Hello all,

We sell pocket-money toys through supermarkets and toy shops, and want a mini infrared remote control toy robot with a two-button handset. One button sends it ahead and the other turns it, so that a child of six can steer it anywhere on a table. We expect 200,000 sets a year. It is a cheap product, so every piece has to earn its place.

The character has a round green helmet with a dark blue visor that lights up and a red crest, white body and arms, and big green boots with tracks. Children pose the arms and turn the head by hand, and both must stay put.

The robot may be 90 mm tall at most, and the whole set may weigh 75 g with its batteries. On smooth tables and floors it should do at least 100 mm/s and turn right round within 2 seconds. It has to obey from any side, also with a second set playing in the room. A set of batteries, of a kind that any shop sells, should last half an hour of driving.

Children are rough. Allow for 50 N leaning on the head, 20 N on a fist from any side, 30 N squeezing a boot, 0.2 N m twisting the head and 30 N on a button. Pushing the robot along by hand must not break it, nor may batteries put in backwards.

It must pass EN 71, EN IEC 62115 and ASTM F963. The batteries must stay shut in after a fall from a table, open only with a tool, and leave no loose screw.

Our factory moulds, die-casts, stamps, sprays, prints and assembles by hand. Firms nearby turn, head and grind metal, wind springs, press rubber, make boards and sell small motors.

Kind regards,
Product buying

## Design

**What 75 g and a table top decide**

Distances are in the robot's frame: x to its left from the mid-plane, y back from the neck's axis, z up from the floor.

Stepping legs or running tracks would add joints and friction for no task in the brief. The boots are therefore shells with mock tracks, 1.2 mm off the floor. They hide two driven 12 mm wheels at y 8 and two free rollers at y -14.3. If the robot rocks back, its heels touch after about 7 degrees.

A 50 N lean over the neck puts 50 × 14.3 / 22.3 = 32 N on the rear wheels, or 16 N each. That load sizes axle and bearings.

| Choice | Alternative, sized | Why it loses | Taken |
|---|---|---|---|
| Steering | Two motors of 60 mA | About 12 ohms in the cells would cost 1.4 V instead of 0.7 V; a second motor and worm to pay for | One motor, one loose wheel |
| Reduction, 60:1 | Three spur stages of 3.9:1 with 10-tooth pinions | A 39-tooth axle gear of module 0.3 is 12.3 mm across, larger than the tyre | Worm and one spur stage |
| Batteries | Two AAA cells each in robot and handset | 46 g of cells takes the set to about 103 g | Three LR44 and two LR44, 10 g |
| Receiver's place | Behind the visor | The helmet hides it from behind | Inside the red crest |

**One motor that drives and steers**

The left wheel is pressed on the axle, and the right wheel runs loose on it. A disc with six sawtooth dogs slides on a keyed hub, and a light spring holds it against the right wheel. Ahead, the steep flanks drive the right wheel too. In reverse the ramps slip and a pawl holds the right wheel, so the robot backs round it.

The price is that it turns only to its left and cannot back up straight. The pawl has ten teeth to fall into, so the right tyre may first roll back up to 3.8 mm.

**Speed and torque at the wheels**

A single-start worm on a 24-tooth wheel, then 10 teeth on 25, gives 60:1. On fresh cells, which sag under the load, the motor is taken to make about 11,000 rpm, so the wheels turn at 183 rpm: π × 12 × 183 / 60 = 115 mm/s. Backing round a 28 mm track takes 2π × 28 / 115 = 1.5 s.

The motor gives 0.05 mN m running and 0.13 stalled. If two thirds are lost in the worm, the axle gets 1.0 and 2.6 mN m. Rolling and speeding up need about 0.5. In a turn the acetal rollers also skid sideways: about 0.15 N on them at a friction of 0.3, 22 mm from the pivot, asks about 0.2 mN m of the left wheel.

**When a hand pushes it along**

The worm's lead angle is only 5 degrees, so the wheels cannot turn it. A push would load the teeth with all that the tyres can grip. The axle gear is therefore loose on the axle, and a spring of 2.2 N presses its six 45 degree ridges into the hub. At a radius of 1.9 mm they hold 4.2 mN m without friction and about 6 with it, which is above the stalled drive. The teeth then carry 1.6 N, or about 7 MPa, where acetal yields at about 65. Pushed backwards, the right tyre skids, as its pawl holds.

**Boots, shoulders and neck in rough hands**

- **Boot.** It hangs on a keyed post with one screw, and a dowel near the floor stops it from swinging. The dowel's tube and a heel strut end 0.05 mm from the gearbox and carry a squeeze into it. A tongue of the boot's floor snaps over a 0.8 mm barb and holds the foot in.
- **Shoulder.** A flanged peg is trapped between the torso halves. With 20 N across the fist, 23 mm from the axis, its neck (6.6 mm with a 4.2 mm core) sees 464 / 23.5 = 20 MPa.
- **Pose.** A bare plastic press fit would creep loose. A silicone plug, squeezed 0.5 mm, presses on each peg's flange with about 1.7 N. That gives some 7 mN m of friction against 0.3 from the arm's weight. A third plug brakes the neck.
- **Head.** A lug between two ribs ends the turn at 30 degrees each way and spares the wires. A twist of 0.2 N m meets it at about 5 mm, with 40 N.

**Seeing the handset, and being seen**

The receiver's eye stands up inside the hollow crest, with its tip just above the helmet's surface. A 3 mm lamp lights the visor from behind. The handset has a channel slider, so that two sets can play together; the robot has none, so its decoder must learn the channel from its handset.

**Cells, board and wires**

The robot's cells lie across its backpack. The door has two hooks and an M2 screw, whose neck stays captive behind a nylon washer. A transistor at each board's inlet blocks a wholly reversed set of cells.

The robot's board stands upright in the belly. Five 0.6 mm wires pass through the neck's 5 mm bore, and a comb in the torso's front keeps them clear of seam and screws. All wires are soldered by hand; plugs would cost more and need room.

**What each piece is made of**

At 200,000 sets moulds pay for nearly everything, and colours are moulded in where a piece has one colour.

| Pieces | Material | Process and what it asks |
|---|---|---|
| Helmet, torso, arms, boots, gearbox, handset shells, faceplate, frame, buttons | ABS | Injection moulding; mostly 1.2 mm walls, drafted, split so that hollows open toward a seam |
| Worm, gears, hub, disc, wheels, collar, pawl, rollers | Acetal | Injection moulding; runs greased, except the pawl |
| Visor, crown lens, battery doors | PC | Injection moulding; translucent, but for the doors |
| Tyres | Natural rubber | Pressed and cured |
| Key domes, friction plugs | Silicone | Pressed and cured |
| Axle; roller pins | 23MnB4, hardened; C10C | Cold headed, so flange and shoulders need no turning |
| Two springs | 304 wire | Coiled |
| Cell contacts | 301 strip, 0.15 mm | Stamped and bent in one die, nickel plated |
| Boards | FR4 | Etched and placed |

Motor, cells, lamps, receiver, switches, screws, gear pin, inserts, nylon washers and carbon pills are bought.

**Closing it up, and opening it again**

1. Axle, gears, motor and switch are laid into the right gearbox half, and the left half is screwed on. Wheels, clutch, pawl and rollers follow from outside.
2. The torso's front lies chest down and takes board, arms and gearbox. Its wires are soldered, and the back closes it with two screws.
3. Once the head's wires are soldered, the helmet halves close round the neck with one screw. The boots follow, and then the cells and their door.

A parent opens only the battery doors. To take a boot off, undo its screw and hook the tongue down from below.

**Verdict on each target**

- Height, 90 mm: met, 81.2 mm over the crest.
- Mass, 75 g: met on an estimate of 67 g.
- Speed, 100 mm/s: not shown. At 60 mA the cells sag to 3.8 V, which allows at most 12,000 × 3.8 / 4.5 = 10,100 rpm, or 106 mm/s, and the winding's own drop lowers that. The motor's speed at its real load, also on part-used cells, must be worked out; if it is short, a faster winding is needed.
- Full turn in 2 s: not shown. It needs 8,400 rpm under the turn's higher load, to be worked out likewise.
- Half an hour: to be tested. Some 69 mA needs 35 of the cells' nominal 120 mAh, but small cells give less at such a current. If they fall short, the robot needs larger ones and a bay to suit. Most shops sell LR44 cells.
- Obeying from any side, and beside a second set: to be tested.
- Poses that stay: met by calculation.
- 50 N on the head: to be tested. The helmet's margin is estimated at 2.3 on yield for a brief lean, and only 1.15 for a lasting one; the right gearbox half's at 2.6 and 1.3. A palm may also lean on the crest alone, so it stands 3 mm proud, with its roof 1.7 mm above the receiver's eye. As a straight beam with all 50 N on its middle it bends 50 × 16.6³ / (48 × 2300 × 10) = 0.2 mm and sees 44 MPa, below PC's yield of about 60; the other 1.5 mm is left for the helmet's own give. At 1.4 mm proud it would clear the eye by only 0.1 mm, bend some 1.4 mm and yield.
- 20 N on a fist: to be tested, peg and socket. The peg's 20 MPa is about half of ABS's yield, but the notch at its 0.3 mm fillet may double that and must be worked out first.
- 30 N on a boot: 4 MPa in the dowel's tube; the whole path is to be tested.
- 0.2 N m on the head: to be tested; an estimate through the visor leaves a margin of 1.3.
- 30 N on a button: a post behind the board takes it with 3.5 MPa; the board, and the back wall under the post, are to be tested.
- Pushing by hand: ahead, met by calculation, as the gear slips; backwards, to be tested, as the pawl must hold until the right tyre skids.
- Reversed cells: guarded if all are reversed; to be tested. If only one of the robot's three is, the others can charge it through the board, which then gets 1.5 V or a little more and must therefore shut off below about 2.5 V.
- Tool-only door: met.
- No loose screw: to be tested. The nylon washer overlaps the screw's thread by only 0.15 mm a side.
- Fall and standards: to be tested. The door may see 55 MPa for an instant, above ABS's yield under slow load. Both doors are therefore of PC, which is tougher and yields at about 60 MPa.
- Cheap: not costed.

Some weak spots remain. The gearbox's blister under the axle gear clears the floor by only 0.75 mm, so carpets are out. Acetal journals run in plain ABS holes, which greased and at 183 rpm should do. The worm's bore is stretched by 5 %, or nearly 10 % at its tightest and 1 % at its loosest. Whether it splits or creeps loose is open: its grip at both ends must be worked out before release, and the shaft knurled if that is too little. Some mould shut-offs are under 2 degrees, and some gates must be trimmed flush.

design.py (build123d, millimetres) builds the pieces and their assembly, and ends with product, the parts list, where each made piece names the folder of its shop programs. Its other words: bodies: what moves as one, the first standing still; joins: how the copies of a body hold; joints: a tree, each at 0 in the pose drawn; flexible: thin and springy; stops: copies that meet at the end of a range; couples: gears, screws, belts and cables; followers: pushed along until they touch; rolls: how it runs on the floor; springs: their two ends; cables: drawn only; order: each copy with the way it comes from, and how far; show: about six seconds of the product at work; along: threaded on before the wire is fixed; bends: pressed aside as the other moves; yearly: how many are made in a year; spec: the ratings, loads, sizes and flows of such a product; drives: what moves each axis; tolerances: datums, sizes and fits that matter, by piece. Part 1 of 3:

FILE: design.py
"""An infrared toy robot with one motor, and its two-button handset."""

import math
from functools import cache

from build123d import *

# The robot faces -y and its left is +x. The handset has a frame of its own, with its seam on y = 0.
# Ears, fists, chest oval and tracks are moulded with their shells; the colour that is sprayed on them is left off

# ---------------------------------------------------------------- sizes
WALL, RIB, DRAFT, BOSS_DRAFT = 1.2, 1.0, 1.0, 0.6
SCREW_D, SCREW_L, PILOT, CLEAR, HEAD_BORE = 1.7, 6, 1.35, 1.9, 3.6  # thread-forming screws
BOSS, TUBE = 3.6, 5.6  # round a pilot, and round a screw's head
PIN, PIN_L, PIN_BOSS = 1.5, 2.2, 3.6  # locating pins between shells
STUD, STUD_HEAD, STUD_HEAD_H = 1.6, 2.6, 0.8  # heat-staked studs
PLUG_D, PLUG_L, PLUG_SQUEEZE, PLUG_BOSS = 2, 4, 0.5, 4.2  # silicone plugs of 50 Shore A that brake neck and shoulders
PLUG_SEAT, PLUG_ROOM = 1.6, 2.4  # a pocket grips only the plug's foot, and leaves the rest room to bulge
WIRE, WIRE_HOLE, LEAD_HOLE, LEAD_PITCH = 0.6, 0.6, 0.9, 2.54  # 32 AWG over its sleeve, and holes in the boards

# Helmet
HEAD_R, HEAD_Z = 20.3, 57.9
CHEEK = [(1, 0), (1, 0.5), (0.75, 1.06), (0, 1.06)]  # the front half's plan from ear to nose, as a Bezier curve in radii
CHIN_Z, CHIN_SLOPE, CHIN_R = 46.2, 4, 2.5
VISOR = [(-14, 55.4, 3, 0.2), (14, 55.4, 3, 16.4)]
VISOR_PROUD, VISOR_FLANGE, FRAME_W, FRAME_PROUD, FRAME_R = 1.3, 0.6, 1.6, 1.0, 0.4
FACE_Y, LAMP_Z = -13.3, 59.5
CREST_W, LENS_END, LENS_PROUD = 6.8, 8.8, 3  # 50 N on the crest's middle bends it 0.2 mm, and its roof is 1.7 mm above the receiver's eye
LENS_SLOT, LENS_SEAT, LENS_HOOK, LENS_WALL = 7.8, 76.2, 74.8, 1  # the hollow lens's notches take the helmet's wall
EAR_D, EAR_DROP = 13, 3  # the ears' axes dip 3 degrees from the helmet's middle
EAR = [(0, 17), (EAR_D / 2, 17), (EAR_D / 2, 21, 0.8), (3.8, 21.7), (3.5, 22.15, 0.4), (0, 22.4)]  # radius, and height from the helmet's middle
EAR_HOLLOW = [(0, 17), (5.3, 17), (5.1, 19.9, 0.5), (0, 21.1)]
GROOVE_Z = 57.8
HEAD_SCREW_Y, HEAD_SCREW_Z = -4, 64.5
HEAD_PINS = [(-16.4, 51), (16.4, 51)]
SHELF_Z, RECEIVER_L, RECEIVER_W, RECEIVER_H, RECEIVER_EYE = 73.7, 7, 6, 2.8, 4  # the receiver's eye stands up inside the lens
NECK_D, NECK_BORE, NECK_FLANGE, NECK_TOP, NECK_TURN = 8, 5, 10.6, 49.8, 30
NECK_PLUG = (0, 49.1)
NAPE_RIB, NAPE_RIB_EDGE = NECK_FLANGE / 2 + 0.4, [(-1, 51), (15, 52, 12), (15, 75), (-1, 75)]
LUG_FLANK, STOP_RIB = 4.6, 1.5  # from the neck's axis to each flank of the lug that ends its turn, and the ribs that it meets

# Torso: rows of height, half width and depth
BELLY = [(17, 8.2, 8.4), (20, 11.9, 12.2), (23, 13.9, 14.4), (26, 15, 15.6), (29, 15.5, 16.1), (32, 15.6, 16.1),
         (35, 15.5, 15.6), (38, 15, 14.7), (41, 14.1, 13.3), (44, 12.7, 11.3), (47, 10.7, 8.6)]
BELLY_FULLNESS = 2.4
WAIST_X, WAIST_Y, WAIST_R, WAIST_Z, WAIST_TOP, WAIST_RISE = 13, 11.5, 6, 13.2, 27, 3
PACK_X, PACK_Y, PACK_TOP, PACK_R = 12.3, 18.2, 43, 7
CHEST_W, CHEST_Z, CHEST_TOP, CHEST_RIM, CHEST_PROUD = 6.2, 29.8, 44.6, 1.2, 1.3
COMB_Y, COMB_Z, COMB_PITCH, COMB_SLIT = -1.6, 39.5, 1.6, 1.6  # the comb that holds the head's wires
TORSO_SCREWS = [(-6.6, 36.4), (6.6, 36.4)]
TORSO_PINS = [(-10.4, 16.4), (10.4, 16.4)]
BOARD_W, BOARD_H, BOARD_T, BOARD_Y, BOARD_Z = 20, 16, 0.8, -6.4, 26.45
PAD_PITCH, PAD_ROW = 2.1, 6.6
TOP_PADS = ("motor a", "lamp k", "lamp a", "signal", "ground", "feed", "motor b")
BOARD_PADS = {"minus": (-8.2, 1.2), "plus": (-8.2, -5.7), **{name: ((k - 3) * PAD_PITCH, PAD_ROW) for k, name in enumerate(TOP_PADS)}}

# Arms, in their own frame: z along the shoulder's axis, the forearm toward -x
SHOULDER_X, SHOULDER_Z, SHOULDER_TILT = 14.5, 38.5, 20
LEFT_RAISED, RIGHT_RAISED = 52, 59
ARM_LOWEST, ARM_HIGHEST = -43, 64.5  # the shoulder plate meets the boot, and the fist the cheek
# 20 N across a fist, 23 mm from the axis, bends the peg's neck with 20 MPa
PEG_D, PEG_FLANGE, PEG_GRIP, PEG_END, PEG_CORE, PEG_R = 6.6, 9, 1.9, 4.3, 4.2, 0.3
PAD_LONG, PAD_HIGH, PAD_OUT, PAD_FOOT, PAD_STEP = 9.4, 11.6, 15.2, -5.6, -1.8
PAD_RIM = [(4, 0), (12, 4)]  # the plate's rim rises at the rear, clear of the boot
ARM_IN, ARM_OUT = 4.6, 10.6
ARM_SIDE = [(-22.5, -17.3), (-13.3, -17.3), (1.6, -15.4, 3.5), (4.2, -3), (-4.6, -3), (-4.6, -10.4), (-22.5, -10.9)]
ELBOW, ELBOW_D = (-1.5, -10.8), 9.6
FIST_FRONT, FIST_REAR, FIST_TOP, FIST_FOOT, FIST_OUT = -23.6, -13.3, -9.55, -18.55, 11.8
FIST_STEP, FIST_STEP_L = 0.8, 2  # the fist's front end is set in
KNUCKLES, KNUCKLE_PITCH, KNUCKLE_W, KNUCKLE_PROUD = 3, 2.1, 1.6, 0.45
HAND_PAD = (-17.2, -14.6, -17.6, -12.4)  # the oblong on the back of the hand

# Boots, each one shell from hip to track
SLOT = 3.2
BOOT_DOWEL, DOWEL_L, DOWEL_BORE_END, HEEL_STRUT = (-6.5, 3.9), 1.8, 18, 15.4  # where a boot bears on the gearbox, below its screw
BOOT_SIDE = [(-20.2, 9.3, 0, 2.8), (19.6, 9.3), (20.9, 17.5, 9), (15.5, 24.6, 6), (7, 26.4, 6), (0, 32.8, 4.5), (-8, 25, 12), (-21.7, 17, 8)]
BOOT_X, BOOT_BULGE_Z, BOOT_PLAN_R, BOOT_UPRIGHT_R, BOOT_EDGE_R = 25, 10.5, 35, 29, 2.6
HIP_X, HIP_Z, HIP_BORE, HIP_SEAT = 15.8, 24.7, 6.2, 18.8
HIP_POST, HIP_FLATS, HIP_END = 3.9, 3.2, 16.8  # the gearbox's post, keyed into the boot
BADGE = [(-7.2, 6.9), (7.2, 6.9, 0, 1.3), (0, 17.2, 2.6, 1.3)]
SOLE_Z, SOLE_END, TRACK_R, TOE_X, HEEL_X, TRACK_RECESS = 1.2, 22.3, 4.2, 19.5, 21.2, 0.7
CLEATS, CLEAT_GAP, CLEAT_H = (-58, -24, 10, 44), 0.8, 0.3  # grooves, in degrees round toe and heel from their tips
ROAD_WHEELS = (-14.2, 0, 14.2)

# Drive
MODULE, WORM_WHEEL_TEETH, PINION_TEETH, GEAR_TEETH, BACKLASH = 0.3, 24, 10, 25, 0.05
PINION_SHIFT, GEAR_SHIFT = 0.3, -0.1
WORM_PD, WORM_L, WORM_WHEEL_W = 3.4, 4.7, 1.8
WORM_BORE, WORM_BAND = 0.76, 0.03  # the bore is held this close each way, as only its grip joins the worm to the smooth shaft
AXLE_D, AXLE_Y, AXLE_Z = 1.5, 8, 6
TRACK, TYRE_D, TYRE_W, RIM_D, RIM_FLANGE = 28, 12, 3, 9, 0.8
PRESS, LIGHT_PRESS, PLAY, TYRE_STRETCH = 0.05, 0.02, 0.15, 0.3
BEARING_X, BEARING_L = (TRACK - TYRE_W) / 2 - RIM_FLANGE - 0.3, 2.5  # the end of the left bearing
GEAR_SLANT, GEAR_PIN, GEAR_PIN_L, GEAR_ROOM = 140, 1, 12, MODULE * GEAR_TEETH + 1
SPUR_CENTRES = MODULE * (PINION_TEETH + GEAR_TEETH) / 2 + BACKLASH
COMPOUND_Y = AXLE_Y + SPUR_CENTRES * math.cos(math.radians(GEAR_SLANT))
COMPOUND_Z = AXLE_Z + SPUR_CENTRES * math.sin(math.radians(GEAR_SLANT))
MOTOR_D, MOTOR_L, MOTOR_SHAFT, MOTOR_REACH, MOTOR_SQUEEZE = 6, 12, 0.8, 4, 0.08
MOTOR_Y, MOTOR_Z = COMPOUND_Y - (MODULE * WORM_WHEEL_TEETH + WORM_PD) / 2 - BACKLASH, COMPOUND_Z + 4.2
WORM_Z = MOTOR_Z - 0.8 - WORM_L
BOX_X, BOX_FOOT, DECK_Z, TOWER_FRONT, TOWER_REAR, TOWER_TOP = 5.2, 2.4, 13.3, -5.8, 2.95, 26.9
BOX_SIDE = [(-14.8, BOX_FOOT, 1.4), (17.2, BOX_FOOT, 1.4), (17.2, DECK_Z, 1.4), (12, DECK_Z, 1), (7.5, 18.4, 2), (TOWER_REAR, 18.4, 0.5),
            (TOWER_REAR, TOWER_TOP, 1.4), (TOWER_FRONT, TOWER_TOP, 1.4), (TOWER_FRONT, DECK_Z, 0.5), (-14.8, DECK_Z, 1.4)]
BOX_SCREWS = [(-1.85, 5.6), (5, 15.3)]
BOX_PINS = [(-12.7, 11.2), (15, 4.6)]
TORSO_SEATS = [(-WAIST_Y + WALL, -1), (PACK_Y - WALL, 1)]  # the inner edge of the torso's rim, and the way out from it
GEAR_FACE, GEAR_BACK, JOURNAL_D, JOURNAL_END, KEY_D, KEY_FLATS, KEY_END = -1.5, -3.7, 5, -5.6, 3.8, 3.1, -11.2
AXLE_FLANGE, AXLE_FLANGE_X, AXLE_FLANGE_T = 2.4, -4.4, 0.6  # the hub is pressed home on it
# Overload clutch: 2.2 N on 45 degree ridges at a radius of 2 slips at 6 mN m, over twice the stalled drive, with 7 MPa in the teeth
RIDGES, RIDGE_H, RIDGE_TOP, RIDGE_BORE = 6, 0.4, 0.2, 2.8
OVERLOAD_D, OVERLOAD_WIRE, OVERLOAD_COILS, OVERLOAD_FREE, OVERLOAD_SEAT = 2.3, 0.3, 8, 7, 3.5
SLEEVE_D = 3.8  # the left wheel's journal, whose end seats the overload spring
GATE_RING, GATE_SINK = 2, 0.6
DISC_X, DOG_X, DOG_H, DOGS, DOG_BORE, CLUTCH_D = -7.9, -9.6, 0.6, 6, 4.6, 6.8
SPRING_D, SPRING_WIRE, SPRING_COILS, SPRING_FREE = 4.5, 0.16, 3, 4.4  # let go, it leaves the disc 1.2 mm on its key
RATCHET_D, RATCHET_ROOT, RATCHET_TEETH = 8.8, 7.1, 10
PAWL_Y, PAWL_Z, PAWL_X, PAWL_T, PAWL_BACK, PAWL_LIFT = 15, 11.1, -10.2, 1.2, 1.4, 13
COLLAR_L = 2
COLLAR_X = -(TRACK + TYRE_W) / 2
ROLLER_D, ROLLER_W, ROLLER_X, ROLLER_Y = 8.4, 3, 8.2, -14.3
ROLLER_PIN_L, PIVOT_D, PIVOT_L, PIVOT_HEAD = 7.4, 2.2, ROLLER_W + 0.4, 3.4  # the pivot's shoulder stops the press and sets the end play
PAWL_POST, PAWL_EYE = PAWL_X - PAWL_T + ROLLER_W + 0.2, 4.2
SWITCH_L, SWITCH_W, SWITCH_H, SWITCH_LEVER, SWITCH_TRAVEL, SWITCH_PITCH = 8.5, 3.7, 3.5, 3, 2, 2.5
POWER_Y, POWER_Z = -8, 4.2

# A springy tongue of each boot's floor, just ahead of the wheel, snaps over a barb under the gearbox and holds the foot in
WHEEL_NOTCH, LATCH_W, LATCH_ROOT, LATCH_SLIT = 5.6, 6, 13.5, 1.3
LATCH_Y = AXLE_Y - WHEEL_NOTCH - LATCH_W / 2
BARB_X, BARB_W, BARB_H, BARB_PLAY, WINDOW_R = 3.8, 2.4, 0.8, 0.2, 0.4

# Cell bay and door, for IEC LR44 cells; heights from the cells' axis, depths from the outer face
CELL_D, CELL_H, CELL_DEPTH, BAY_D = 11.6, 5.4, 7.9, 12
BAY_END, BAY_SHOULDER = 0.3, 8.6  # the trough's shoulders spare the leaves, and lie so deep that the leaves centre the cells first
SCOOP_W, SCOOP_Y = 5, -8.8  # for a nail beside the cells
ROBOT_CELLS, ROBOT_BAY_Z = 3, 26.5
DOOR_W, DOOR_FOOT, DOOR_TOP, DOOR_T, DOOR_SCREW, DOOR_SEAT, DOOR_BOSS = 20.8, -9.3, 14.2, 1.8, 10.4, 3, 6.4
HOOK_X, HOOK_W, HOOK_T, HOOK_L, HOOK_DEPTH = 5.9, 4, 1.5, 1.4, 3.7
DOOR_THREAD, DOOR_SCREW_L, DOOR_NECK, DOOR_NECK_L, DOOR_HEAD, DOOR_HEAD_H = 2, 6, 1.4, 3.5, 4, 1.6  # captive M2, head to ISO 7045
INSERT_D, INSERT_L = 3, 4  # the hole that the heat-set insert asks for; its knurls, which stand beyond that, are left off
KEEPER_D, KEEPER_BORE, KEEPER_T = 4, 1.7, 0.3  # the nylon washer, to DIN 125 for M1.6, that stays behind the screw's thread
POLE_MARK, POLE_SIGN = (9, 7.6), 2
CONTACT_T, CONTACT_W, CONTACT_ROOM, CONTACT_TOP, CONTACT_FOOT, CONTACT_GROOVE = 0.15, 8, 2.2, 1.95, 12.1, 0.85
WING_X, WING_ANGLE, WING_L = 2.85, 40, 0.85  # the contact's edges are bent to fill its groove
TAIL_W, TAIL_L, TAIL_HOLE = 1.6, 1.9, 0.8  # the tail is folded over behind the bay's floor
LEAF_W, LEAF_GAP, LEAF_ROOT, LEAF_R, LEAF_ANGLE, LEAF_TIP, LEAF_PRELOAD = 2.6, 0.6, 3.1, 0.6, 18, 0.5, 11

# Handset
HANDSET_AT, HANDSET_TURN = (77.8, 2.1, 0), 34
CASE = [(-27, 0, 8), (27, 0, 8), (27, 26.5, 12, 1.4), (14.2, 39.5, 14, 1.5), (-14.2, 39.5, 14, 1.4), (-27, 26.5, 12)]
CASE_FRONT, CASE_BACK, CASE_FRONT_R, CASE_BACK_R, CASE_WALL = 8.7, 9, 3.5, 2, 1.6
OVAL = [(-17.6, 4.6, 7, 1.3), (17.6, 4.6, 7, 0.3), (25.4, 17.2, 2), (28.6, 17.2), (28.6, 27.9), (25.6, 27.9, 2, 0.6), (16, 33.6, 16, 1.3),
        (-16, 33.6, 16, 0.6), (-25.6, 27.9, 2), (-28.6, 27.9), (-28.6, 17.2), (-25.4, 17.2, 2, 0.3)]
OVAL_PROUD, OVAL_SUNK = 0.7, 0.6
HOOD, HOOD_FRONT = [(-13.2, 30), (13.2, 30), (14.3, 41.3, 1.4, 1.3), (-14.3, 41.3, 1.4)], 9.1
GRIP, GRIP_FRONT, GRIP_BACK = [(24.5, 5), (29.2, 5, 2.4, 0.3), (29.5, 27.6, 2.8), (24.5, 27.6)], 5, 8.4
BUTTON_X, BUTTON_Z, BUTTON_D, BUTTON_PROUD, BUTTON_TRAVEL = 16.1, 20.2, 13.3, 0.3, 0.8
BUTTON_FLANGE, BUTTON_KEY = 14.9, 2
CHANNEL_Z, WELL_W, WELL_H, WELL_DEPTH = 26.3, 9.6, 6.4, 1.7
EMITTER_Z = 36.4
KEYBOARD_Y, KEYBOARD_T, KEYBOARD_Z, EMITTER_PADS_Z = -2, 1, 25, 33.4
KEYBOARD = [(-21.6, 13.4, 1), (-10.8, 13.4, 1), (-10.8, 20.4, 1), (10.8, 20.4, 1), (10.8, 13.4, 1), (21.6, 13.4, 1), (21.6, 28, 1), (15, 35.6, 1),
            (-15, 35.6, 1), (-21.6, 28, 1)]
KEYBOARD_PADS = {"minus": (-6.8, 22.4), "plus": (6.8, 22.4)}
DOME_D, DOME_H, DOME_NIB, DOME_NIB_AT, DOME_PRELOAD, DOME_VENT = 9, 3.6, 1.3, 3.9, 0.2, 0.3
PILL_D, PILL_T, PILL_Z = 3, 0.5, BUTTON_TRAVEL + DOME_PRELOAD
HANDSET_CELLS, HANDSET_BAY_Z = 2, 13.3
CASE_SCREWS = [(-13, 30.4), (13, 30.4)]
FOOT_SCREWS = [(-19, 5), (19, 5)]
CASE_PINS = [(-22.6, 11.2), (22.6, 11.2)]
PLATE_STUDS = [(-11, 8), (11, 8), (-7.6, 31.8), (7.6, 31.8)]

# ---------------------------------------------------------------- sketching aids
FRONT, SIDE, PLAN = Plane.XZ, Plane.YZ, Plane.XY  # depths count toward -y, +x and +z
CUT, KEEP = Mode.SUBTRACT, Mode.INTERSECT
LEFT, RIGHT, FORE, AFT = 1, -1, 1, -1
SHOULDER = Plane((SHOULDER_X, 0, SHOULDER_Z), (0, 1, 0), (math.cos(math.radians(SHOULDER_TILT)), 0, math.sin(math.radians(SHOULDER_TILT))))
PEG_BRAKE = SHOULDER.offset(-(PEG_GRIP + PEG_END) / 2).origin
SHOULDER_PLUGS = [(side * PEG_BRAKE.X, PEG_BRAKE.Z) for side in (LEFT, RIGHT)]
ROBOT_BAY = Plane((0, PACK_Y, ROBOT_BAY_Z), (1, 0, 0), (0, -1, 0))
HANDSET_BAY = Plane((0, CASE_BACK, HANDSET_BAY_Z), (1, 0, 0), (0, -1, 0))


def tan(degrees):
    return math.tan(math.radians(degrees))


def polar(radius, degrees):
    return radius * math.cos(math.radians(degrees)), radius * math.sin(math.radians(degrees))


def box(x0, x1, y0, y1, radius=0):
    """The corners of a rectangle."""
    (x0, x1), (y0, y1) = sorted((x0, x1)), sorted((y0, y1))
    return [(x0, y0, radius), (x1, y0, radius), (x1, y1, radius), (x0, y1, radius)]


def side_of(a, b, bulge):
    """For the line or arc from a to b: how far a point lies outside it, and its outward direction there."""
    out = (b - a) / abs(b - a) * -1j
    if not bulge:
        return lambda p: (((p - a) / out).real, out)
    radius = (abs(b - a) ** 2 / 4 + bulge**2) / (2 * bulge)
    centre, way = (a + b) / 2 + out * (bulge - radius), math.copysign(1, bulge)
    return lambda p: (way * abs(p - centre) - radius, way * (p - centre) / abs(p - centre))


def meeting(first, second, near, inset):
    """Where two sides meet once both are moved in by inset."""
    for _ in range(12):
        (d1, n1), (d2, n2) = first(near), second(near)
        turn = (n2 / n1).imag
        near += 1j * ((d1 + inset) * n2 - (d2 + inset) * n1) / turn if abs(turn) > 0.02 else -(d1 + inset) * n1
    return near


def outline(corners, inset=0.0):
    """A face through corners (x, y, corner radius, bulge of the next side); bulges and insets need them anticlockwise."""
    corners = [(complex(c[0], c[1]), *(*c, 0, 0)[2:4]) for c in corners]
    sides = [side_of(a[0], b[0], a[2]) for a, b in zip(corners, corners[1:] + corners[:1])]
    bends = []
    for k, (point, radius, _) in enumerate(corners):
        before, after = sides[k - 1], sides[k]
        way = math.copysign(1, (after(point)[1] / before(point)[1]).imag)
        radius = radius and way * max(radius - way * inset, 0.1)
        centre = meeting(before, after, point, inset + radius)
        n1, n2 = before(centre)[1], after(centre)[1]
        bends.append([centre + radius * n for n in (n1, (n1 + n2) / abs(n1 + n2), n2)])
    spots = lambda *points: [(p.real, p.imag) for p in points]
    edges = []
    for (_, radius, bulge), side, bend, following in zip(corners, sides, bends, bends[1:] + bends[:1]):
        a, b = bend[2], following[0]
        crest = (a + b) / 2 + 1j * (a - b) / abs(a - b) * bulge
        off, out = side(crest)
        edges += [Edge.make_three_point_arc(*spots(*bend))] if radius else []
        edges.append(Edge.make_three_point_arc(*spots(a, crest - (off + inset) * out, b)) if bulge else Edge.make_line(*spots(a, b)))
    return Face(Wire(edges))


def prism(plane, corners, start, end, draft=0.0, inset=0.0):
    """An outline drawn at depth start and extruded to depth end; a draft narrows it on the way, a negative one widens it."""
    face = plane.offset(start) * outline(corners, inset)
    if not draft:
        return Solid.extrude(face, plane.z_dir * (end - start))
    far = plane.offset(end) * outline(corners, inset + abs(end - start) * tan(draft))
    return Solid.make_loft([face.outer_wire(), far.outer_wire()], ruled=True)


def rod(plane, at, d, start, end, draft=0.0):
    """A round of diameter d at depth start, running to depth end."""
    base = Plane(plane.from_local_coords((*at, start)), plane.x_dir, plane.z_dir * (end - start))
    length = abs(end - start)
    return Solid.make_cone(d / 2, d / 2 - length * tan(draft), length, base) if draft else Solid.make_cylinder(d / 2, length, base)


def turned(corners, plane=PLAN, at=(0, 0)):
    """A profile of (radius, depth) revolved about the plane's normal."""
    origin = plane.from_local_coords((*at, 0))
    return Solid.revolve(Plane(origin, plane.x_dir, -plane.y_dir) * outline(corners), 360, Axis(origin, plane.z_dir))


def pad(*sizes, mode=Mode.ADD, **more):
    """Feature: an extruded outline."""
    add(prism(*sizes, **more), mode=mode)


def peg(*sizes, mode=Mode.ADD, **more):
    """Feature: a boss, or with mode CUT a hole."""
    add(rod(*sizes, **more), mode=mode)


def pin(plane, at, d, start, end):
    """Feature: a pin with a lead-in at its end."""
    lead = math.copysign(0.3, end - start)
    add(turned([(0, start), (d / 2, start), (d / 2, end - lead), (d / 2 - 0.2, end), (0, end)], plane, at))


def socket(plane, at, d, start, end, draft=0.0):
    """Feature: a hole with a lead-in at its mouth; with a draft, d holds half way down."""
    lead, taper = math.copysign(0.3, end - start), abs(end - start) / 2 * tan(draft)
    add(turned([(0, start), (d / 2 + taper + 0.15, start), (d / 2 + taper, start + lead), (d / 2 - taper, end), (0, end)], plane, at), mode=CUT)


def counterbore(plane, at, seat, outside):
    """Feature: a screw's way from the outside down to a floor that lies on depth seat."""
    floor = seat + math.copysign(WALL, outside - seat)
    peg(plane, at, HEAD_BORE, floor, outside, -BOSS_DRAFT, mode=CUT)
    peg(plane, at, CLEAR, floor, seat, mode=CUT)


def plug_pocket(at, flange):
    """Feature: the pocket of a friction plug that presses on a flange from behind."""
    floor = PLUG_SQUEEZE - flange / 2 - PLUG_L
    peg(FRONT, at, PLUG_ROOM, floor + PLUG_SEAT, -flange / 2 - 0.3, -BOSS_DRAFT, mode=CUT)
    socket(FRONT, at, PLUG_D - 0.1, floor + PLUG_SEAT, floor, BOSS_DRAFT)


def mirrored(corners):
    """The same corners on the other side of x = 0."""
    corners = [(*c, 0, 0)[:4] for c in corners]
    return [(-c[0], c[1], c[2], corners[k - 1][3]) for k, c in enumerate(corners)][::-1]


# ---------------------------------------------------------------- head
def cheek(edge, side):
    """A line or arc of the helmet's profile, carried round from an ear to the nose."""
    weight, middle = math.cos(math.radians((edge % 0).get_angle(edge % 1)) / 2), (edge @ 0 + edge @ 1) / 2
    poles = edge @ 0, middle + (edge @ 0.5 - middle) * (1 + 1 / weight), edge @ 1
    net = [[(side * x * pole.X, -y * pole.X, pole.Y) for x, y in CHEEK] for pole in poles]
    return Face.make_bezier_surface(net, [[w] * len(CHEEK) for w in (1, weight, 1)])


@cache
def helmet(half, inset=0.0):
    """The front or rear half of the helmet's outer body."""
    floor = CHIN_Z + inset
    profile = Face(Wire.make_circle(HEAD_R - inset, Plane((0, HEAD_Z), (-1, 0, 0), (0, 0, 1))))
    profile = (profile & outline([(0, floor), (30, floor + 30 * tan(CHIN_SLOPE)), (30, 90), (0, 90)])).face()
    profile = profile.fillet_2d(CHIN_R - inset, [profile.vertices().sort_by(Axis.X)[-1]])
    if half == AFT:
        return Solid.revolve(FRONT * profile, 180, Axis.Z)
    rim = [edge for edge in profile.edges() if edge.center().X > 1]
    seam = FRONT * Face(Wire(rim + [edge.mirror(SIDE) for edge in rim]))
    return Solid(Shell([seam, *(cheek(edge, side) for edge in rim for side in (LEFT, RIGHT))]))


def visor_well(inset):
    """The visor's outline from the face wall forward, opening with its draft."""
    return prism(FRONT, VISOR, -FACE_Y, 25, -DRAFT, inset)


def lens_slot(half):
    """The slot of the crown lens, with the flat that its lip lies on."""
    wide = CREST_W / 2 + 0.2
    steps = (LENS_HOOK, LENS_SLOT), (LENS_SEAT - 0.1, LENS_END + 0.1)
    return [prism(FRONT, box(-wide, wide, z, HEAD_Z + 25), 0, half * end, BOSS_DRAFT) for z, end in steps]


def ears(profile, half):
    """The halves of both ears, or of the hollows behind them, on one side of the helmet's seam."""
    planes = [Plane((0, 0, HEAD_Z), (0, 0, 1), (side, 0, 0)).rotated((0, side * EAR_DROP, 0)) for side in (LEFT, RIGHT)]
    return [turned(profile, plane) & prism(FRONT, box(-25, 25, CHIN_Z, HEAD_Z + 10), 0, half * 10) for plane in planes]


def helmet_shell(half):
    """One half of the helmet's wall, with its half of each ear."""
    return (helmet(half) + ears(EAR, half)) - helmet(half, WALL) - ears(EAR_HOLLOW, half)


def helmet_openings(half):
    """Features that the two halves share on their seam: the neck's hole and the slot of the crown lens."""
    add(lens_slot(half), mode=CUT)
    peg(PLAN, (0, 0), NECK_D + 0.2, CHIN_Z - 1, CHIN_Z + 3, mode=CUT)


def make_helmet_front():
    with BuildPart() as shell:
        pad(FRONT, VISOR, -FACE_Y - WALL, 25, -DRAFT, -VISOR_FLANGE - WALL)  # face wall and the well's sides
        for at in HEAD_PINS:
            peg(FRONT, at, PIN_BOSS, 0, 20, -BOSS_DRAFT)
        for side in (LEFT, RIGHT):  # ribs that end the neck's turn
            pad(FRONT, box(side * LUG_FLANK, side * (LUG_FLANK + STOP_RIB), CHIN_Z, NECK_TOP + 0.3), 3.5, 22, -BOSS_DRAFT, 0.03)
        add(helmet(FORE, WALL / 2), mode=KEEP)
        add(helmet_shell(FORE))
        add(visor_well(-VISOR_FLANGE - 0.1), mode=CUT)
        peg(FRONT, (0, LAMP_Z), 5.5, -FACE_Y, -FACE_Y + 1.2)  # collar round the lamp
        socket(FRONT, (0, LAMP_Z), 3.1, -FACE_Y - WALL, -FACE_Y + 1.2)
        peg(FRONT, (0, HEAD_SCREW_Z), BOSS, -HEAD_SCREW_Y, -FACE_Y - WALL / 2, -BOSS_DRAFT)
        socket(FRONT, (0, HEAD_SCREW_Z), PILOT, -HEAD_SCREW_Y, -HEAD_SCREW_Y + 7.5, BOSS_DRAFT)
        for at in HEAD_PINS:
            pin(FRONT, at, PIN, 0, -PIN_L)
        helmet_openings(FORE)
        groove = prism(PLAN, box(-25, 25, -16, -EAR_D / 2 - 0.2), GROOVE_Z - 0.25, GROOVE_Z + 0.25) - helmet(FORE, 0.25)  # from the frame to each ear
        add(groove - prism(PLAN, box(-15.3, 15.3, -20, 0), 50, 65), mode=CUT)
    return shell.part


def make_helmet_back():
    shelf = box(-RECEIVER_W / 2, RECEIVER_W / 2, SHELF_Z - WALL, SHELF_Z)
    with BuildPart() as shell:
        peg(FRONT, (0, HEAD_SCREW_Z), TUBE, 0, -22, -BOSS_DRAFT)
        pad(FRONT, shelf, 0, -22, -BOSS_DRAFT)  # the receiver's shelf
        for at in HEAD_PINS:
            peg(FRONT, at, PIN_BOSS, 0, -20, -BOSS_DRAFT)
        peg(FRONT, NECK_PLUG, PLUG_BOSS, -NECK_FLANGE / 2 - 0.3, -20, -BOSS_DRAFT)
        for side in (LEFT, RIGHT):  # gussets that carry a push on the crown from the wall to the neck
            gusset = prism(FRONT, box(side * NAPE_RIB, side * (NAPE_RIB + RIB), CHIN_Z, HEAD_Z + 10), 0, -22, -BOSS_DRAFT)
            add(gusset - prism(SIDE, NAPE_RIB_EDGE, -9, 9))
        add(helmet(AFT, WALL / 2), mode=KEEP)
        add(helmet_shell(AFT))
        peg(FRONT, (0, HEAD_SCREW_Z), TUBE, 0, -HEAD_SCREW_Y, BOSS_DRAFT)
        pad(FRONT, shelf, 0, RECEIVER_W / 2, BOSS_DRAFT)
        counterbore(FRONT, (0, HEAD_SCREW_Z), -HEAD_SCREW_Y, -22)
        for at in HEAD_PINS:
            socket(FRONT, at, PIN + 0.1, 0, -PIN_L - 1)
        plug_pocket(NECK_PLUG, NECK_FLANGE)
        peg(FRONT, NECK_PLUG, 1.3, -NECK_FLANGE / 2, -15, BOSS_DRAFT, mode=CUT)  # cores the pocket's boss
        helmet_openings(AFT)
    return shell.part


def make_visor():
    with BuildPart() as visor:
        add(prism(FRONT, VISOR, -FACE_Y, 25, DRAFT, -0.05) & helmet(FORE, -VISOR_PROUD))
        flange = prism(FRONT, VISOR, -FACE_Y, 25, DRAFT, -VISOR_FLANGE) & helmet(FORE, 0.05)  # under the frame, with a gap for the gate
        add(flange - prism(FRONT, box(-1.5, 1.5, CHIN_Z, HEAD_Z), -FACE_Y - 1, 25, -DRAFT))
        add(prism(FRONT, VISOR, -FACE_Y - 1, 25, DRAFT, 1.0) & helmet(FORE, WALL - VISOR_PROUD), mode=CUT)
    return visor.part


def make_visor_frame():
    with BuildPart() as frame:
        pad(FRONT, VISOR, 11, 25, DRAFT, -FRAME_W - 0.1)
        pad(FRONT, box(-CREST_W / 2, CREST_W / 2, HEAD_Z + 14, HEAD_Z + 25), LENS_END + 0.1, 25, DRAFT)  # tab up to the lens
        add(helmet(FORE, -FRAME_PROUD), mode=KEEP)
        add(helmet(FORE), mode=CUT)
        pad(FRONT, VISOR, 10, 25, DRAFT, -0.2, mode=CUT)
        face = frame.faces().filter_by(GeomType.BEZIER).sort_by(SortBy.AREA)[-2:]
        fillet([edge for edge in face.edges() if abs(edge.center().X) > 1 and edge.center().Y < -LENS_END - 1], FRAME_R)
    return frame.part


def lens_hollow():
    """The room under the lens's roof that the receiver's eye stands in, and a core before and behind it that spares thick walls."""
    wide, long = CREST_W / 2 - LENS_WALL, RECEIVER_W / 2 - 0.2
    roof = rod(SIDE, (0, HEAD_Z), 2 * (HEAD_R + LENS_PROUD - LENS_WALL), -5, 5)
    cores = [(way * (RECEIVER_W / 2 + WALL + 0.1), way * (LENS_SLOT - WALL - 0.2)) for way in (FORE, AFT)]
    return [prism(PLAN, box(-wide, wide, *span), SHELF_Z + RECEIVER_H, HEAD_Z + 25, DRAFT) & roof for span in [(-long, long), *cores]]


def make_crown_lens():
    outer, under, leg, foot = HEAD_R + LENS_PROUD, HEAD_R - 0.3, LENS_SLOT - 0.1, LENS_HOOK - LENS_WALL
    on = lambda y, radius: (y, HEAD_Z + math.sqrt(radius**2 - y**2))
    arch = lambda y, radius: radius - math.sqrt(radius**2 - y**2)
    end = [(leg - WALL, foot), (leg + 0.7, foot), (leg + 0.7, LENS_HOOK - 0.15), (leg, LENS_HOOK + 0.15), (leg, LENS_SEAT), (LENS_END, LENS_SEAT)]
    section = [on(leg - WALL, under), *end, (*on(LENS_END, outer), 0.5, arch(LENS_END, outer)), (*on(-LENS_END, outer), 0.5),
               *[(-y, z) for y, z in end[::-1]], (*on(WALL - leg, under), 0, -arch(leg - WALL, under))]
    with BuildPart() as lens:
        pad(SIDE, section, -CREST_W / 2, CREST_W / 2, BOSS_DRAFT)
        for way in (FORE, AFT):  # ribs that take the receiver between them
            rib = box(way * RECEIVER_W / 2, way * (RECEIVER_W / 2 + WALL), SHELF_Z + RECEIVER_H - 1.4, HEAD_Z + HEAD_R)
            pad(SIDE, rib, -CREST_W / 2, CREST_W / 2, BOSS_DRAFT)
        add(lens_hollow(), mode=CUT)
    return lens.part


# ---------------------------------------------------------------- torso
def belly_section(z, wide, deep, half):
    """Half of a full oval; its ends lean in by the draft."""
    power = 2 / BELLY_FULLNESS
    turns = [(math.cos(math.radians(a)), math.sin(math.radians(a))) for a in (0, 10, 27, 45, 63, 80, 100, 117, 135, 153, 170, 180)]
    points = [Vector(math.copysign(abs(c) ** power, c) * wide, -half * deep * round(s, 9) ** power, z) for c, s in turns]
    curve = Edge.make_spline(points, [Vector(-tan(DRAFT), -half), Vector(-tan(DRAFT), half)])
    return Wire([curve, Edge.make_line(points[-1], points[0])])


@cache
def belly(half, inset=0.0):
    rows = []
    for k, (z, wide, deep) in enumerate(BELLY):
        below, above = BELLY[max(k - 1, 0)], BELLY[min(k + 1, len(BELLY) - 1)]
        steep = [math.hypot(1, (above[i] - below[i]) / (above[0] - below[0])) for i in (1, 2)]
        rows.append(belly_section(z, wide - inset * steep[0], deep - inset * steep[1], half))
    return Solid.make_loft(rows)


@cache
def torso(half, inset=0.0):
    """The front or rear half of the torso's outer body; with an inset it is open below."""
    top, foot = CHIN_Z + 0.3 - inset, WAIST_Z - 1 - 4 * inset
    seat = -0.1 - inset * (PEG_GRIP - 0.3) / WALL
    x, y = WAIST_X - inset, -half * (WAIST_Y - inset)
    lean = WAIST_Y * tan(3)
    with BuildPart() as body:
        add(belly(half, inset))
        add(turned([(0, 10), (25, 10), (25, top - 25 * tan(CHIN_SLOPE)), (0, top)], Plane((0, 0, 0), (0, half, 0), (0, 0, 1))), mode=KEEP)
        ring = rod(SHOULDER, (0, 0), PEG_FLANGE + 0.4 + 2 * (WALL - inset), -PEG_END - 1, 0.5) & prism(FRONT, box(0, 25, 25, 50), 0, half * 9)
        add([ring, ring.mirror(SIDE)])  # seats for the arms' bosses and flanges
        flat = prism(Plane(SHOULDER.origin, SHOULDER.y_dir, SHOULDER.x_dir * -half), box(-9, 12, -half * seat, -half * 8), -1, 12, -DRAFT)
        add([flat, flat.mirror(SIDE)], mode=CUT)
        pad(PLAN, [(-x, 0), (x, 0), (x - lean, y, WAIST_R - inset), (lean - x, y, WAIST_R - inset)], foot, WAIST_TOP)
        if half == AFT:
            back = prism(FRONT, [(-PACK_X, 5), (PACK_X, 5), (PACK_X, PACK_TOP, PACK_R), (-PACK_X, PACK_TOP, PACK_R)], 0, inset - PACK_Y, DRAFT, inset)
            back = back if inset else back.fillet(WALL, back.edges().group_by(Axis.Y)[-1])
            add(back & prism(PLAN, box(-20, 20, -1, 20), foot, 50))  # backpack
    return body.part


def neck(half):
    """Feature: half of the hollow collar that the helmet turns on."""
    under = CHIN_Z + WALL + NECK_D / 2 * tan(CHIN_SLOPE) + 0.15
    collar = turned([(0, CHIN_Z - 0.8), (NECK_D / 2, CHIN_Z - 0.8), (NECK_D / 2, under), (NECK_FLANGE / 2, under + 0.12),
                     (NECK_FLANGE / 2, NECK_TOP - 0.2), (0, NECK_TOP + 0.2)], Plane((0, 0, 0), (0, half, 0), (0, 0, 1)))
    add(collar & prism(FRONT, box(-9, 9, 40, 55), 0, half * 9))


def below_waist(half):
    return prism(FRONT, box(-20, 20, 0, WAIST_Z), 0, half * 20, -WAIST_RISE)


def torso_openings(half):
    """Features that the two halves share on their seam: neck bore, shoulder sockets, hip holes and the open foot."""
    peg(PLAN, (0, 0), NECK_BORE, CHIN_Z - 3, NECK_TOP + 1, mode=CUT)
    r, lead = PEG_D / 2 + 0.1, PEG_R + 0.3
    eye = turned([(0, -PEG_GRIP - 0.1), (r + lead, -PEG_GRIP - 0.1), (r, lead - PEG_GRIP - 0.1), (r, 0.1 - lead), (r + lead, 0.1), (0, 0.1)], SHOULDER)
    add([eye, eye.mirror(SIDE)], mode=CUT)
    for side in (LEFT, RIGHT):
        peg(SIDE, (0, HIP_Z), HIP_POST + 0.2, side * 11, side * 18, mode=CUT)
    add(below_waist(half), mode=CUT)


def chest_outline(wider=0.0):
    half, low, high = CHEST_W / 2 + wider, CHEST_Z + CHEST_W / 2, CHEST_TOP - CHEST_W / 2
    return [(half, low), (half, high, 0, half), (-half, high), (-half, low, 0, half)]


def chest_oval():
    """The raised oval on the chest, with its rounded edge."""
    oval = prism(FRONT, chest_outline(), 8, 20) & belly(FORE).translate((0, -CHEST_PROUD, 0))
    return oval.fillet(0.9, oval.faces().sort_by(Axis.Y)[0].edges())


def comb_lanes():
    """Where each of the head's five wires lies across the comb, by its pad on the board."""
    return {name: BOARD_PADS[name][0] / PAD_PITCH * COMB_PITCH for name in TOP_PADS[1:-1]}


def make_torso_front():
    ledge, edge, tip = BOARD_T - BOARD_Y, BOARD_W / 2, LUG_FLANK / math.sin(math.radians(NECK_TURN))
    with BuildPart() as shell:
        for at in TORSO_SCREWS:
            peg(FRONT, at, BOSS, 0, 18, -BOSS_DRAFT)
        for at in TORSO_PINS:
            peg(FRONT, at, PIN_BOSS, 0, 18, -BOSS_DRAFT)
        for side in (LEFT, RIGHT):  # stepped ribs that the board is pressed between
            for z in (BOARD_Z - 6.2, BOARD_Z + 4):
                pad(FRONT, box(side * (edge - 0.6), side * 18, z - RIB / 2, z + RIB / 2), ledge, 18, -BOSS_DRAFT)
                jaw = [(edge - PRESS, -ledge), (18, -ledge), (18, 1.8 - ledge), (edge + 0.4, 1.8 - ledge), (edge - PRESS, 1 - ledge)]
                pad(PLAN, jaw if side == LEFT else mirrored(jaw), z - RIB / 2, z + RIB / 2)
        pad(FRONT, box(-3 * COMB_PITCH + WIRE / 2, 3 * COMB_PITCH - WIRE / 2, COMB_Z - RIB / 2, COMB_Z + RIB / 2), -COMB_Y, 18, -BOSS_DRAFT)
        for x in comb_lanes().values():  # slits that grip the wires, clear of seam, screws and shoulders
            pad(FRONT, box(x - WIRE / 2, x + WIRE / 2, COMB_Z - RIB, COMB_Z + RIB), COMB_SLIT - COMB_Y, 0, -3 * DRAFT, mode=CUT)
        add(torso(FORE, WALL / 2), mode=KEEP)
        add(torso(FORE) - torso(FORE, WALL))
        rim = prism(FRONT, chest_outline(CHEST_RIM), 8, 20) & belly(FORE).translate((0, -0.5, 0))
        add((rim + chest_oval()) - belly(FORE, WALL / 2))
        hollow = prism(FRONT, chest_outline(-0.5), 8, 20, DRAFT) & belly(FORE, WALL).translate((0, -0.9, 0))  # behind the oval
        add(hollow - prism(PLAN, box(-5, 5, -20, 0), COMB_Z - 0.7, COMB_Z + 0.7), mode=CUT)
        neck(FORE)
        lug = prism(PLAN, [(-(tip - 3) * tan(NECK_TURN), -3), (0, -tip, 0.8), ((tip - 3) * tan(NECK_TURN), -3)], NECK_TOP - 2, NECK_TOP)
        add(lug & prism(FRONT, box(-5, 5, NECK_TOP - 1.2, NECK_TOP - 0.05), 3, tip, BOSS_DRAFT))
        torso_openings(FORE)
        for at in TORSO_SCREWS:
            socket(FRONT, at, PILOT - 0.05, 0, 12.5, BOSS_DRAFT)
        for at in TORSO_PINS:
            pin(FRONT, at, PIN, 0, -PIN_L)
    return shell.part


def stud(at, root, seat, staked):
    """Feature: a stud that points to +y, with its head as staked or straight as moulded."""
    if staked:
        peg(FRONT, at, STUD, root, seat)
        peg(FRONT, at, STUD_HEAD, seat, seat - STUD_HEAD_H)
    else:
        peg(FRONT, at, STUD, root, seat - STUD_HEAD_H * (STUD_HEAD / STUD) ** 2)


# ---------------------------------------------------------------- cell bay, door and contacts
def door_outline():
    return [(-DOOR_W / 2, DOOR_FOOT, 1), (DOOR_W / 2, DOOR_FOOT, 1), (DOOR_W / 2, DOOR_TOP, 5.5), (-DOOR_W / 2, DOOR_TOP, 5.5)]


def trough(bay, cells, wall=0.0):
    """The round-bottomed room of the cells, with a chamfered shoulder at each end; or with a wall the body round it."""
    half, radius = cells * CELL_H / 2 + BAY_END + wall, BAY_D / 2 + wall
    mouth = cells * CELL_H / 2 + CONTACT_ROOM - CONTACT_GROOVE + wall
    flare = (CELL_DEPTH - wall / 2) * tan(DRAFT)
    section = [(-radius - flare, wall / 2), (radius + flare, wall / 2), (radius, CELL_DEPTH, 0, radius), (-radius, CELL_DEPTH)]
    shoulder = BAY_SHOULDER + wall / 2
    end = [(mouth + 0.2, -1), (mouth + 0.05, shoulder), (half + 0.07, shoulder + 1.4), (half, 16)]
    along = Plane(bay.origin, bay.x_dir, -bay.y_dir)
    return prism(Plane(bay.origin, bay.y_dir, bay.x_dir), section, -12, 12) & prism(along, end + mirrored(end), -9, 9)


def scoop(bay, wall=0.0):
    """The hollow beside the cells that lets a nail under them, or with a wall the body round it."""
    section = [(SCOOP_Y, 0), (0, 0), (0, CELL_DEPTH + 4), (-4, CELL_DEPTH + 4), (SCOOP_Y + 0.7, CELL_DEPTH + 0.5, 3)]
    room = prism(Plane(bay.origin, bay.y_dir, bay.x_dir), section, -5, 5, inset=-wall)
    return room & prism(bay, box(-SCOOP_W / 2 - wall, SCOOP_W / 2 + wall, -12, 2), wall / 2, 15, DRAFT)


def hook_span(side, play=0.0):
    return side * (HOOK_X - HOOK_W / 2 - play), side * (HOOK_X + HOOK_W / 2 + play)


def bay_walls(bay, cells):
    """Features inside a shell: the floor under the door, trough and scoop, the contacts' ends and the insert's boss."""
    end = cells * CELL_H / 2 + CONTACT_ROOM
    pad(bay, door_outline(), WALL / 2, DOOR_T + RIB + 0.1, inset=-RIB)
    add([trough(bay, cells, RIB), scoop(bay, RIB)])
    pad(bay, box(-end - 1.4, end + 1.4, -CONTACT_W / 2 - 1.3, CONTACT_W / 2 + 1.3), WALL / 2, CONTACT_FOOT + RIB, BOSS_DRAFT)
    peg(bay, (0, DOOR_SCREW), DOOR_BOSS + 2.2, WALL / 2, DOOR_SEAT + RIB, BOSS_DRAFT)
    peg(bay, (0, DOOR_SCREW), 2 * INSERT_D, DOOR_SEAT, DOOR_SEAT + RIB + INSERT_L, BOSS_DRAFT)
    pad(bay, box(-RIB, RIB, BAY_D / 2 + RIB / 2, DOOR_SCREW), DOOR_SEAT, DOOR_SEAT + RIB + INSERT_L - 0.2, BOSS_DRAFT)


def bay_room(bay, cells):
    """What is sunk from outside: door recess, cells' room, contact grooves, hook windows, screw seat and the signs of the poles."""
    end = cells * CELL_H / 2 + CONTACT_ROOM
    grooves = [prism(bay, box(side * (end - CONTACT_GROOVE), side * end, -CONTACT_W / 2, CONTACT_W / 2), CONTACT_FOOT, 0, -BOSS_DRAFT)
               for side in (LEFT, RIGHT)]
    windows = [prism(bay, box(*hook_span(side, 0.2), DOOR_FOOT - 0.15, DOOR_FOOT + 1.9), 0, HOOK_DEPTH) for side in (LEFT, RIGHT)]
    (x, y), arm = POLE_MARK, POLE_SIGN / 2
    signs = [prism(bay, box(side * x - wide, side * x + wide, y - high, y + high), 0, DOOR_T + 0.25)
             for side, wide, high in ((LEFT, arm, 0.25), (LEFT, 0.25, arm), (RIGHT, arm, 0.25))]
    return [prism(bay, door_outline(), -1, DOOR_T, inset=-0.15), trough(bay, cells), scoop(bay), *grooves, *windows, *signs,
            prism(bay, box(0.5 - end, end - 0.5, -LEAF_W / 2 - 0.7, LEAF_W / 2 + 0.7), CONTACT_FOOT, 0, -BOSS_DRAFT),
            rod(bay, (0, DOOR_SCREW), DOOR_BOSS + 0.3, DOOR_SEAT, 0, -BOSS_DRAFT)]


def bay_pockets(bay, cells):
    """Features: the bay's room, and from inside the slots that the contacts' tails are folded out of, the hooks' notches and the insert's hole."""
    end, floor = cells * CELL_H / 2 + CONTACT_ROOM, CONTACT_FOOT + RIB
    for room in bay_room(bay, cells):
        add(room, mode=CUT)
    slot = [(end - CONTACT_GROOVE, CONTACT_FOOT), (end, CONTACT_FOOT), (end, floor, LEAF_R), (end + 2, floor), (end + 2, 16), (end - CONTACT_GROOVE, 16)]
    for side in (LEFT, RIGHT):
        pad(Plane(bay.origin, bay.x_dir, -bay.y_dir), slot if side == LEFT else mirrored(slot), -TAIL_W / 2 - 0.2, TAIL_W / 2 + 0.2, mode=CUT)
        pad(bay, box(*hook_span(side, 0.2), DOOR_FOOT - HOOK_L - 0.6, DOOR_FOOT), WALL, HOOK_DEPTH, mode=CUT)
    peg(bay, (0, DOOR_SCREW), DOOR_THREAD + 0.3, 0, 6, mode=CUT)
    socket(bay, (0, DOOR_SCREW), INSERT_D - PRESS, DOOR_SEAT + RIB + INSERT_L, DOOR_SEAT + RIB)


def make_torso_back():
    with BuildPart() as shell:
        bay_walls(ROBOT_BAY, ROBOT_CELLS)
        for at in TORSO_SCREWS:
            peg(FRONT, at, TUBE, 0, -PACK_Y, -BOSS_DRAFT)
        for at in TORSO_PINS:
            peg(FRONT, at, PIN_BOSS, 0, -PACK_Y, -BOSS_DRAFT)
        add(torso(AFT, WALL / 2), mode=KEEP)
        add(torso(AFT) - torso(AFT, WALL))
        neck(AFT)
        torso_openings(AFT)
        for (x, z), (screw_x, _) in zip(SHOULDER_PLUGS, TORSO_SCREWS[::-1]):  # the plugs' bosses, tied to the screws' tubes
            boss = rod(FRONT, (x, z), PLUG_BOSS, -PEG_FLANGE / 2 - 0.3, -PACK_Y, -BOSS_DRAFT)
            boss += prism(FRONT, box(screw_x, x, z - 1.6, z + 0.5), -PEG_FLANGE / 2 - 0.3, -PACK_Y, -BOSS_DRAFT)
            add(boss & torso(AFT, WALL / 3))
        bay_pockets(ROBOT_BAY, ROBOT_CELLS)
        for at in TORSO_SCREWS:
            counterbore(FRONT, at, 0, -PACK_Y)
        for at in TORSO_PINS:
            socket(FRONT, at, PIN + 0.1, 0, -6)
        for at in SHOULDER_PLUGS:
            plug_pocket(at, PEG_FLANGE)
    return shell.part


def make_friction_plug():
    """The shells' screws squeeze it against a flange."""
    with BuildPart() as plug:
        add(turned([(0, 0), (PLUG_D / 2, 0), (PLUG_D / 2, PLUG_L, 0.3), (0, PLUG_L)]))
    return plug.part

def make_battery_door():
    """Three cells that fall on it from 0.93 m bend it with 55 MPa and its hooks with 20."""
    root, tip, ledge = DOOR_FOOT + 1.4, DOOR_FOOT - HOOK_L, WALL + 0.05
    hook = [(root, DOOR_T), (root - 0.6, ledge + HOOK_T), (tip, ledge + HOOK_T, 0.3), (tip, ledge + 0.3), (tip + 0.5, ledge), (DOOR_FOOT, ledge)]
    with BuildPart() as door:
        pad(PLAN, door_outline(), 0, DOOR_T)
        peg(PLAN, (0, DOOR_SCREW), DOOR_BOSS, DOOR_T, DOOR_SEAT, 3 * DRAFT)
        peg(PLAN, (0, DOOR_SCREW), DOOR_HEAD + 0.3, 0, DOOR_HEAD_H, mode=CUT)
        peg(PLAN, (0, DOOR_SCREW), KEEPER_D - PRESS, DOOR_SEAT, DOOR_SEAT - KEEPER_T, mode=CUT)
        peg(PLAN, (0, DOOR_SCREW), DOOR_THREAD + 0.2, 0, DOOR_SEAT, mode=CUT)
        for side in (LEFT, RIGHT):
            pad(SIDE, hook, *hook_span(side))
    return door.part


def leaf_run():
    """The straight length of a contact's leaf that brings its crest to the cell."""
    rise = (1 - math.cos(math.radians(LEAF_ANGLE))) * (2 * LEAF_R + CONTACT_T)
    return (CONTACT_ROOM - CONTACT_T - rise) / math.sin(math.radians(LEAF_ANGLE))


def leaf_bends():
    """Where the leaf's second bend begins along the blank, and where the leaf ends."""
    arc = math.radians(LEAF_ANGLE) * (LEAF_R + 0.5 * CONTACT_T)
    crest = LEAF_ROOT + arc + leaf_run()
    return arc, crest, crest + 2 * arc + LEAF_TIP


def tail_end():
    """Where the tail ends along the blank, before it is folded."""
    return CONTACT_FOOT + RIB - LEAF_R + math.pi / 2 * (LEAF_R + CONTACT_T / 2) + TAIL_L


def make_cell_contact(folded=True):
    """Lies in its blank's plane: y is the depth in the bay, and the leaf rises toward the cell along z."""
    end, middle, bend = leaf_bends()[2], CONTACT_T / 2, LEAF_R + CONTACT_T / 2
    with BuildPart() as contact:
        with BuildSketch(FRONT.offset(-CONTACT_TOP)):
            with BuildLine():
                plate = Line((-WING_X, middle), (WING_X, middle))
                for side, edge in ((RIGHT, plate @ 0), (LEFT, plate @ 1)):
                    wing = JernArc(edge, (side, 0), bend, side * WING_ANGLE)
                    Line(wing @ 1, wing @ 1 + (wing % 1) * WING_L)
            trace(line_width=CONTACT_T)
        extrude(amount=CONTACT_FOOT - CONTACT_TOP, dir=(0, 1, 0))
        pad(PLAN, box(-LEAF_W / 2 - LEAF_GAP, LEAF_W / 2 + LEAF_GAP, LEAF_ROOT, end + LEAF_GAP), 0, CONTACT_T, mode=CUT)
        with BuildSketch(SIDE.offset(-LEAF_W / 2)):
            with BuildLine():
                root = JernArc((LEAF_ROOT, middle), (1, 0), bend, LEAF_ANGLE)
                run = Line(root @ 1, root @ 1 + (root % 1) * leaf_run())
                crest = JernArc(run @ 1, run % 1, bend, -2 * LEAF_ANGLE)
                Line(crest @ 1, crest @ 1 + (crest % 1) * LEAF_TIP)
            trace(line_width=CONTACT_T)
        extrude(amount=LEAF_W, dir=(1, 0, 0))
        if folded:
            floor, tip = CONTACT_FOOT + RIB, -LEAF_R - TAIL_L
            fold = [(CONTACT_FOOT, 0), (floor, 0, LEAF_R), (floor, tip), (floor + CONTACT_T, tip),
                    (floor + CONTACT_T, CONTACT_T, LEAF_R + CONTACT_T), (CONTACT_FOOT, CONTACT_T)]
            pad(SIDE, fold, -TAIL_W / 2, TAIL_W / 2)
            peg(FRONT, (0, tip + TAIL_HOLE), TAIL_HOLE, -floor, -floor - CONTACT_T, mode=CUT)
        else:
            pad(PLAN, box(-TAIL_W / 2, TAIL_W / 2, CONTACT_FOOT, tail_end()), 0, CONTACT_T)
            peg(PLAN, (0, tail_end() - TAIL_HOLE), TAIL_HOLE, 0, CONTACT_T, mode=CUT)
    return contact.part


# ---------------------------------------------------------------- arms
def shoulder_dome(inset=0.0, back=0.0):
    """The oval dome that the shoulder plate is cut from."""
    long, high, out = PAD_LONG - inset, PAD_HIGH - inset, PAD_OUT - inset
    ball = Solid.make_sphere(1, Plane((0, 0, 0), (0, 0, -1), (1, 0, 0)))
    return ball.transform_geometry(Matrix([[long, 0, 0, 0], [0, high, 0, PAD_FOOT], [0, 0, out, -0.6 - back], [0, 0, 0, 1]]))


@cache
def arm_body(inset=0.0):
    """Shoulder plate and bent arm; with an inset both are open toward the torso."""
    foot, rim, lean = PAD_FOOT + inset, -0.4 * inset, -0.1 if inset else 0.1
    with BuildPart() as body:
        add(shoulder_dome(inset, 0.6 * bool(inset)))
        pad(SIDE, [(foot + lean, rim), (12, rim), (12, 16), (foot + 0.25, 16), (foot, ARM_IN)], -12, 12, mode=KEEP)
        limb = prism(PLAN, ARM_SIDE, ARM_IN - inset, ARM_OUT - inset, DRAFT, inset)
        add(limb & prism(PLAN, box(-30, 30, -30, PAD_FOOT), ARM_IN - inset, ARM_OUT, DRAFT) if inset else limb)
    return body.part


def fist_body(inset=0.0):
    """The fist's block, set in at its front end; with an inset it is open toward the torso."""
    side = [(FIST_FRONT, FIST_FOOT, 0.9), (FIST_REAR, FIST_FOOT), (FIST_REAR, FIST_TOP), (FIST_FRONT, FIST_TOP - 0.2, 0.9)]
    out, step = FIST_OUT - inset, FIST_FRONT + FIST_STEP_L + inset / 2
    plan = [(-30, 0), (0, 0), (0, out), (step + FIST_STEP / 2, out, 0.5), (step, out - FIST_STEP), (-30, out - FIST_STEP)]
    block = prism(PLAN, side, ARM_IN - inset, out + 1, DRAFT, inset) & prism(FRONT, plan, 0, 30)
    top = [edge for edge in block.edges() if edge.bounding_box().min.Z > out - 0.01 and edge.length > 5 and edge.center().X > step + 1]
    return block if inset else block.fillet(0.5, top)


def fist():
    """Features: the block with its knuckles, the pad on the back of the hand, the thumb and the little finger's tip."""
    add(fist_body())
    proud, low = KNUCKLE_PROUD, FIST_TOP - 2.4
    knuckle = [(low, FIST_OUT - 0.6), (FIST_TOP - 0.8, FIST_OUT - 0.6), (FIST_TOP - 0.8, ARM_IN + 2), (FIST_TOP + proud, ARM_IN + 2),
               (FIST_TOP + proud - 0.1, FIST_OUT + proud, 1.3), (low, FIST_OUT + proud, 0.4)]
    for k in range(KNUCKLES):
        x = FIST_REAR - 1.5 - k * KNUCKLE_PITCH
        pad(SIDE, knuckle, x - KNUCKLE_W / 2, x + KNUCKLE_W / 2)
    oblong = prism(PLAN, box(*HAND_PAD, 0.9), FIST_OUT - 0.3, FIST_OUT + 0.6, DRAFT)
    add(oblong.fillet(0.4, oblong.edges().group_by(Axis.Z)[-1]))
    pad(PLAN, box(FIST_REAR - 6.6, FIST_REAR + 1.6, FIST_TOP - 1.6, FIST_TOP + 1.3, 0.5), ARM_IN, ARM_IN + 2.6)  # thumb
    pad(PLAN, box(FIST_REAR - 4.6, FIST_REAR, FIST_FOOT, FIST_FOOT + 1.15), ARM_IN, ARM_IN - 1.6)  # little finger's tip


@cache
def make_left_arm():
    neck, flange = PEG_D / 2, PEG_FLANGE / 2
    with BuildPart() as arm:
        add(arm_body())
        step = prism(PLAN, box(-6.5, 6.5, PAD_FOOT - 1, PAD_STEP), ARM_IN + 2, 16) - shoulder_dome(0, 0.8)  # sinks the lower plate
        add(step - prism(PLAN, ARM_SIDE, ARM_IN, ARM_OUT, DRAFT), mode=CUT)
        elbow = [(0, -0.5), (ELBOW_D / 2, -0.5), (ELBOW_D / 2, 0.7, 0.6), (2.8, 0.9), (2.7, 1.4, 0.3), (1.9, 1.4), (1.7, 1.1), (0, 1.3)]
        add(turned(elbow, PLAN.offset(ARM_OUT), ELBOW))
        peg(PLAN, ELBOW, ELBOW_D, ARM_OUT - 0.5, ARM_IN, -DRAFT)
        fist()
        add([arm_body(WALL), fist_body(WALL)], mode=CUT)
        pad(FRONT, [*PAD_RIM, (PAD_RIM[1][0], 0)], -8, 8, mode=CUT)
        boss = [rod(PLAN, (0, 0), PEG_FLANGE, 0, 16, -BOSS_DRAFT),  # as wide as the flange, so that the core draws, and tied to both walls
                prism(PLAN, box(-2.8, 2.8, PAD_FOOT + WALL / 2, flange + 1), 0, 16, -BOSS_DRAFT)]
        add([body & shoulder_dome(RIB / 2, 0.6) for body in boss])
        add(turned([(0, -PEG_END), (flange - 0.2, -PEG_END), (flange, 0.3 - PEG_END), (flange, -PEG_GRIP), (neck, -PEG_GRIP, PEG_R),
                    (neck, 0, PEG_R), (flange, 0), (0, 1)]))  # the peg and its flange
        add(rod(PLAN, (0, 0), PEG_CORE + 0.1, -PEG_END, 16, BOSS_DRAFT) & (shoulder_dome(WALL + 0.2, 0.6)), mode=CUT)
    return arm.part


def make_right_arm():
    with BuildPart() as arm:
        add(make_left_arm().mirror(SIDE))
    return arm.part
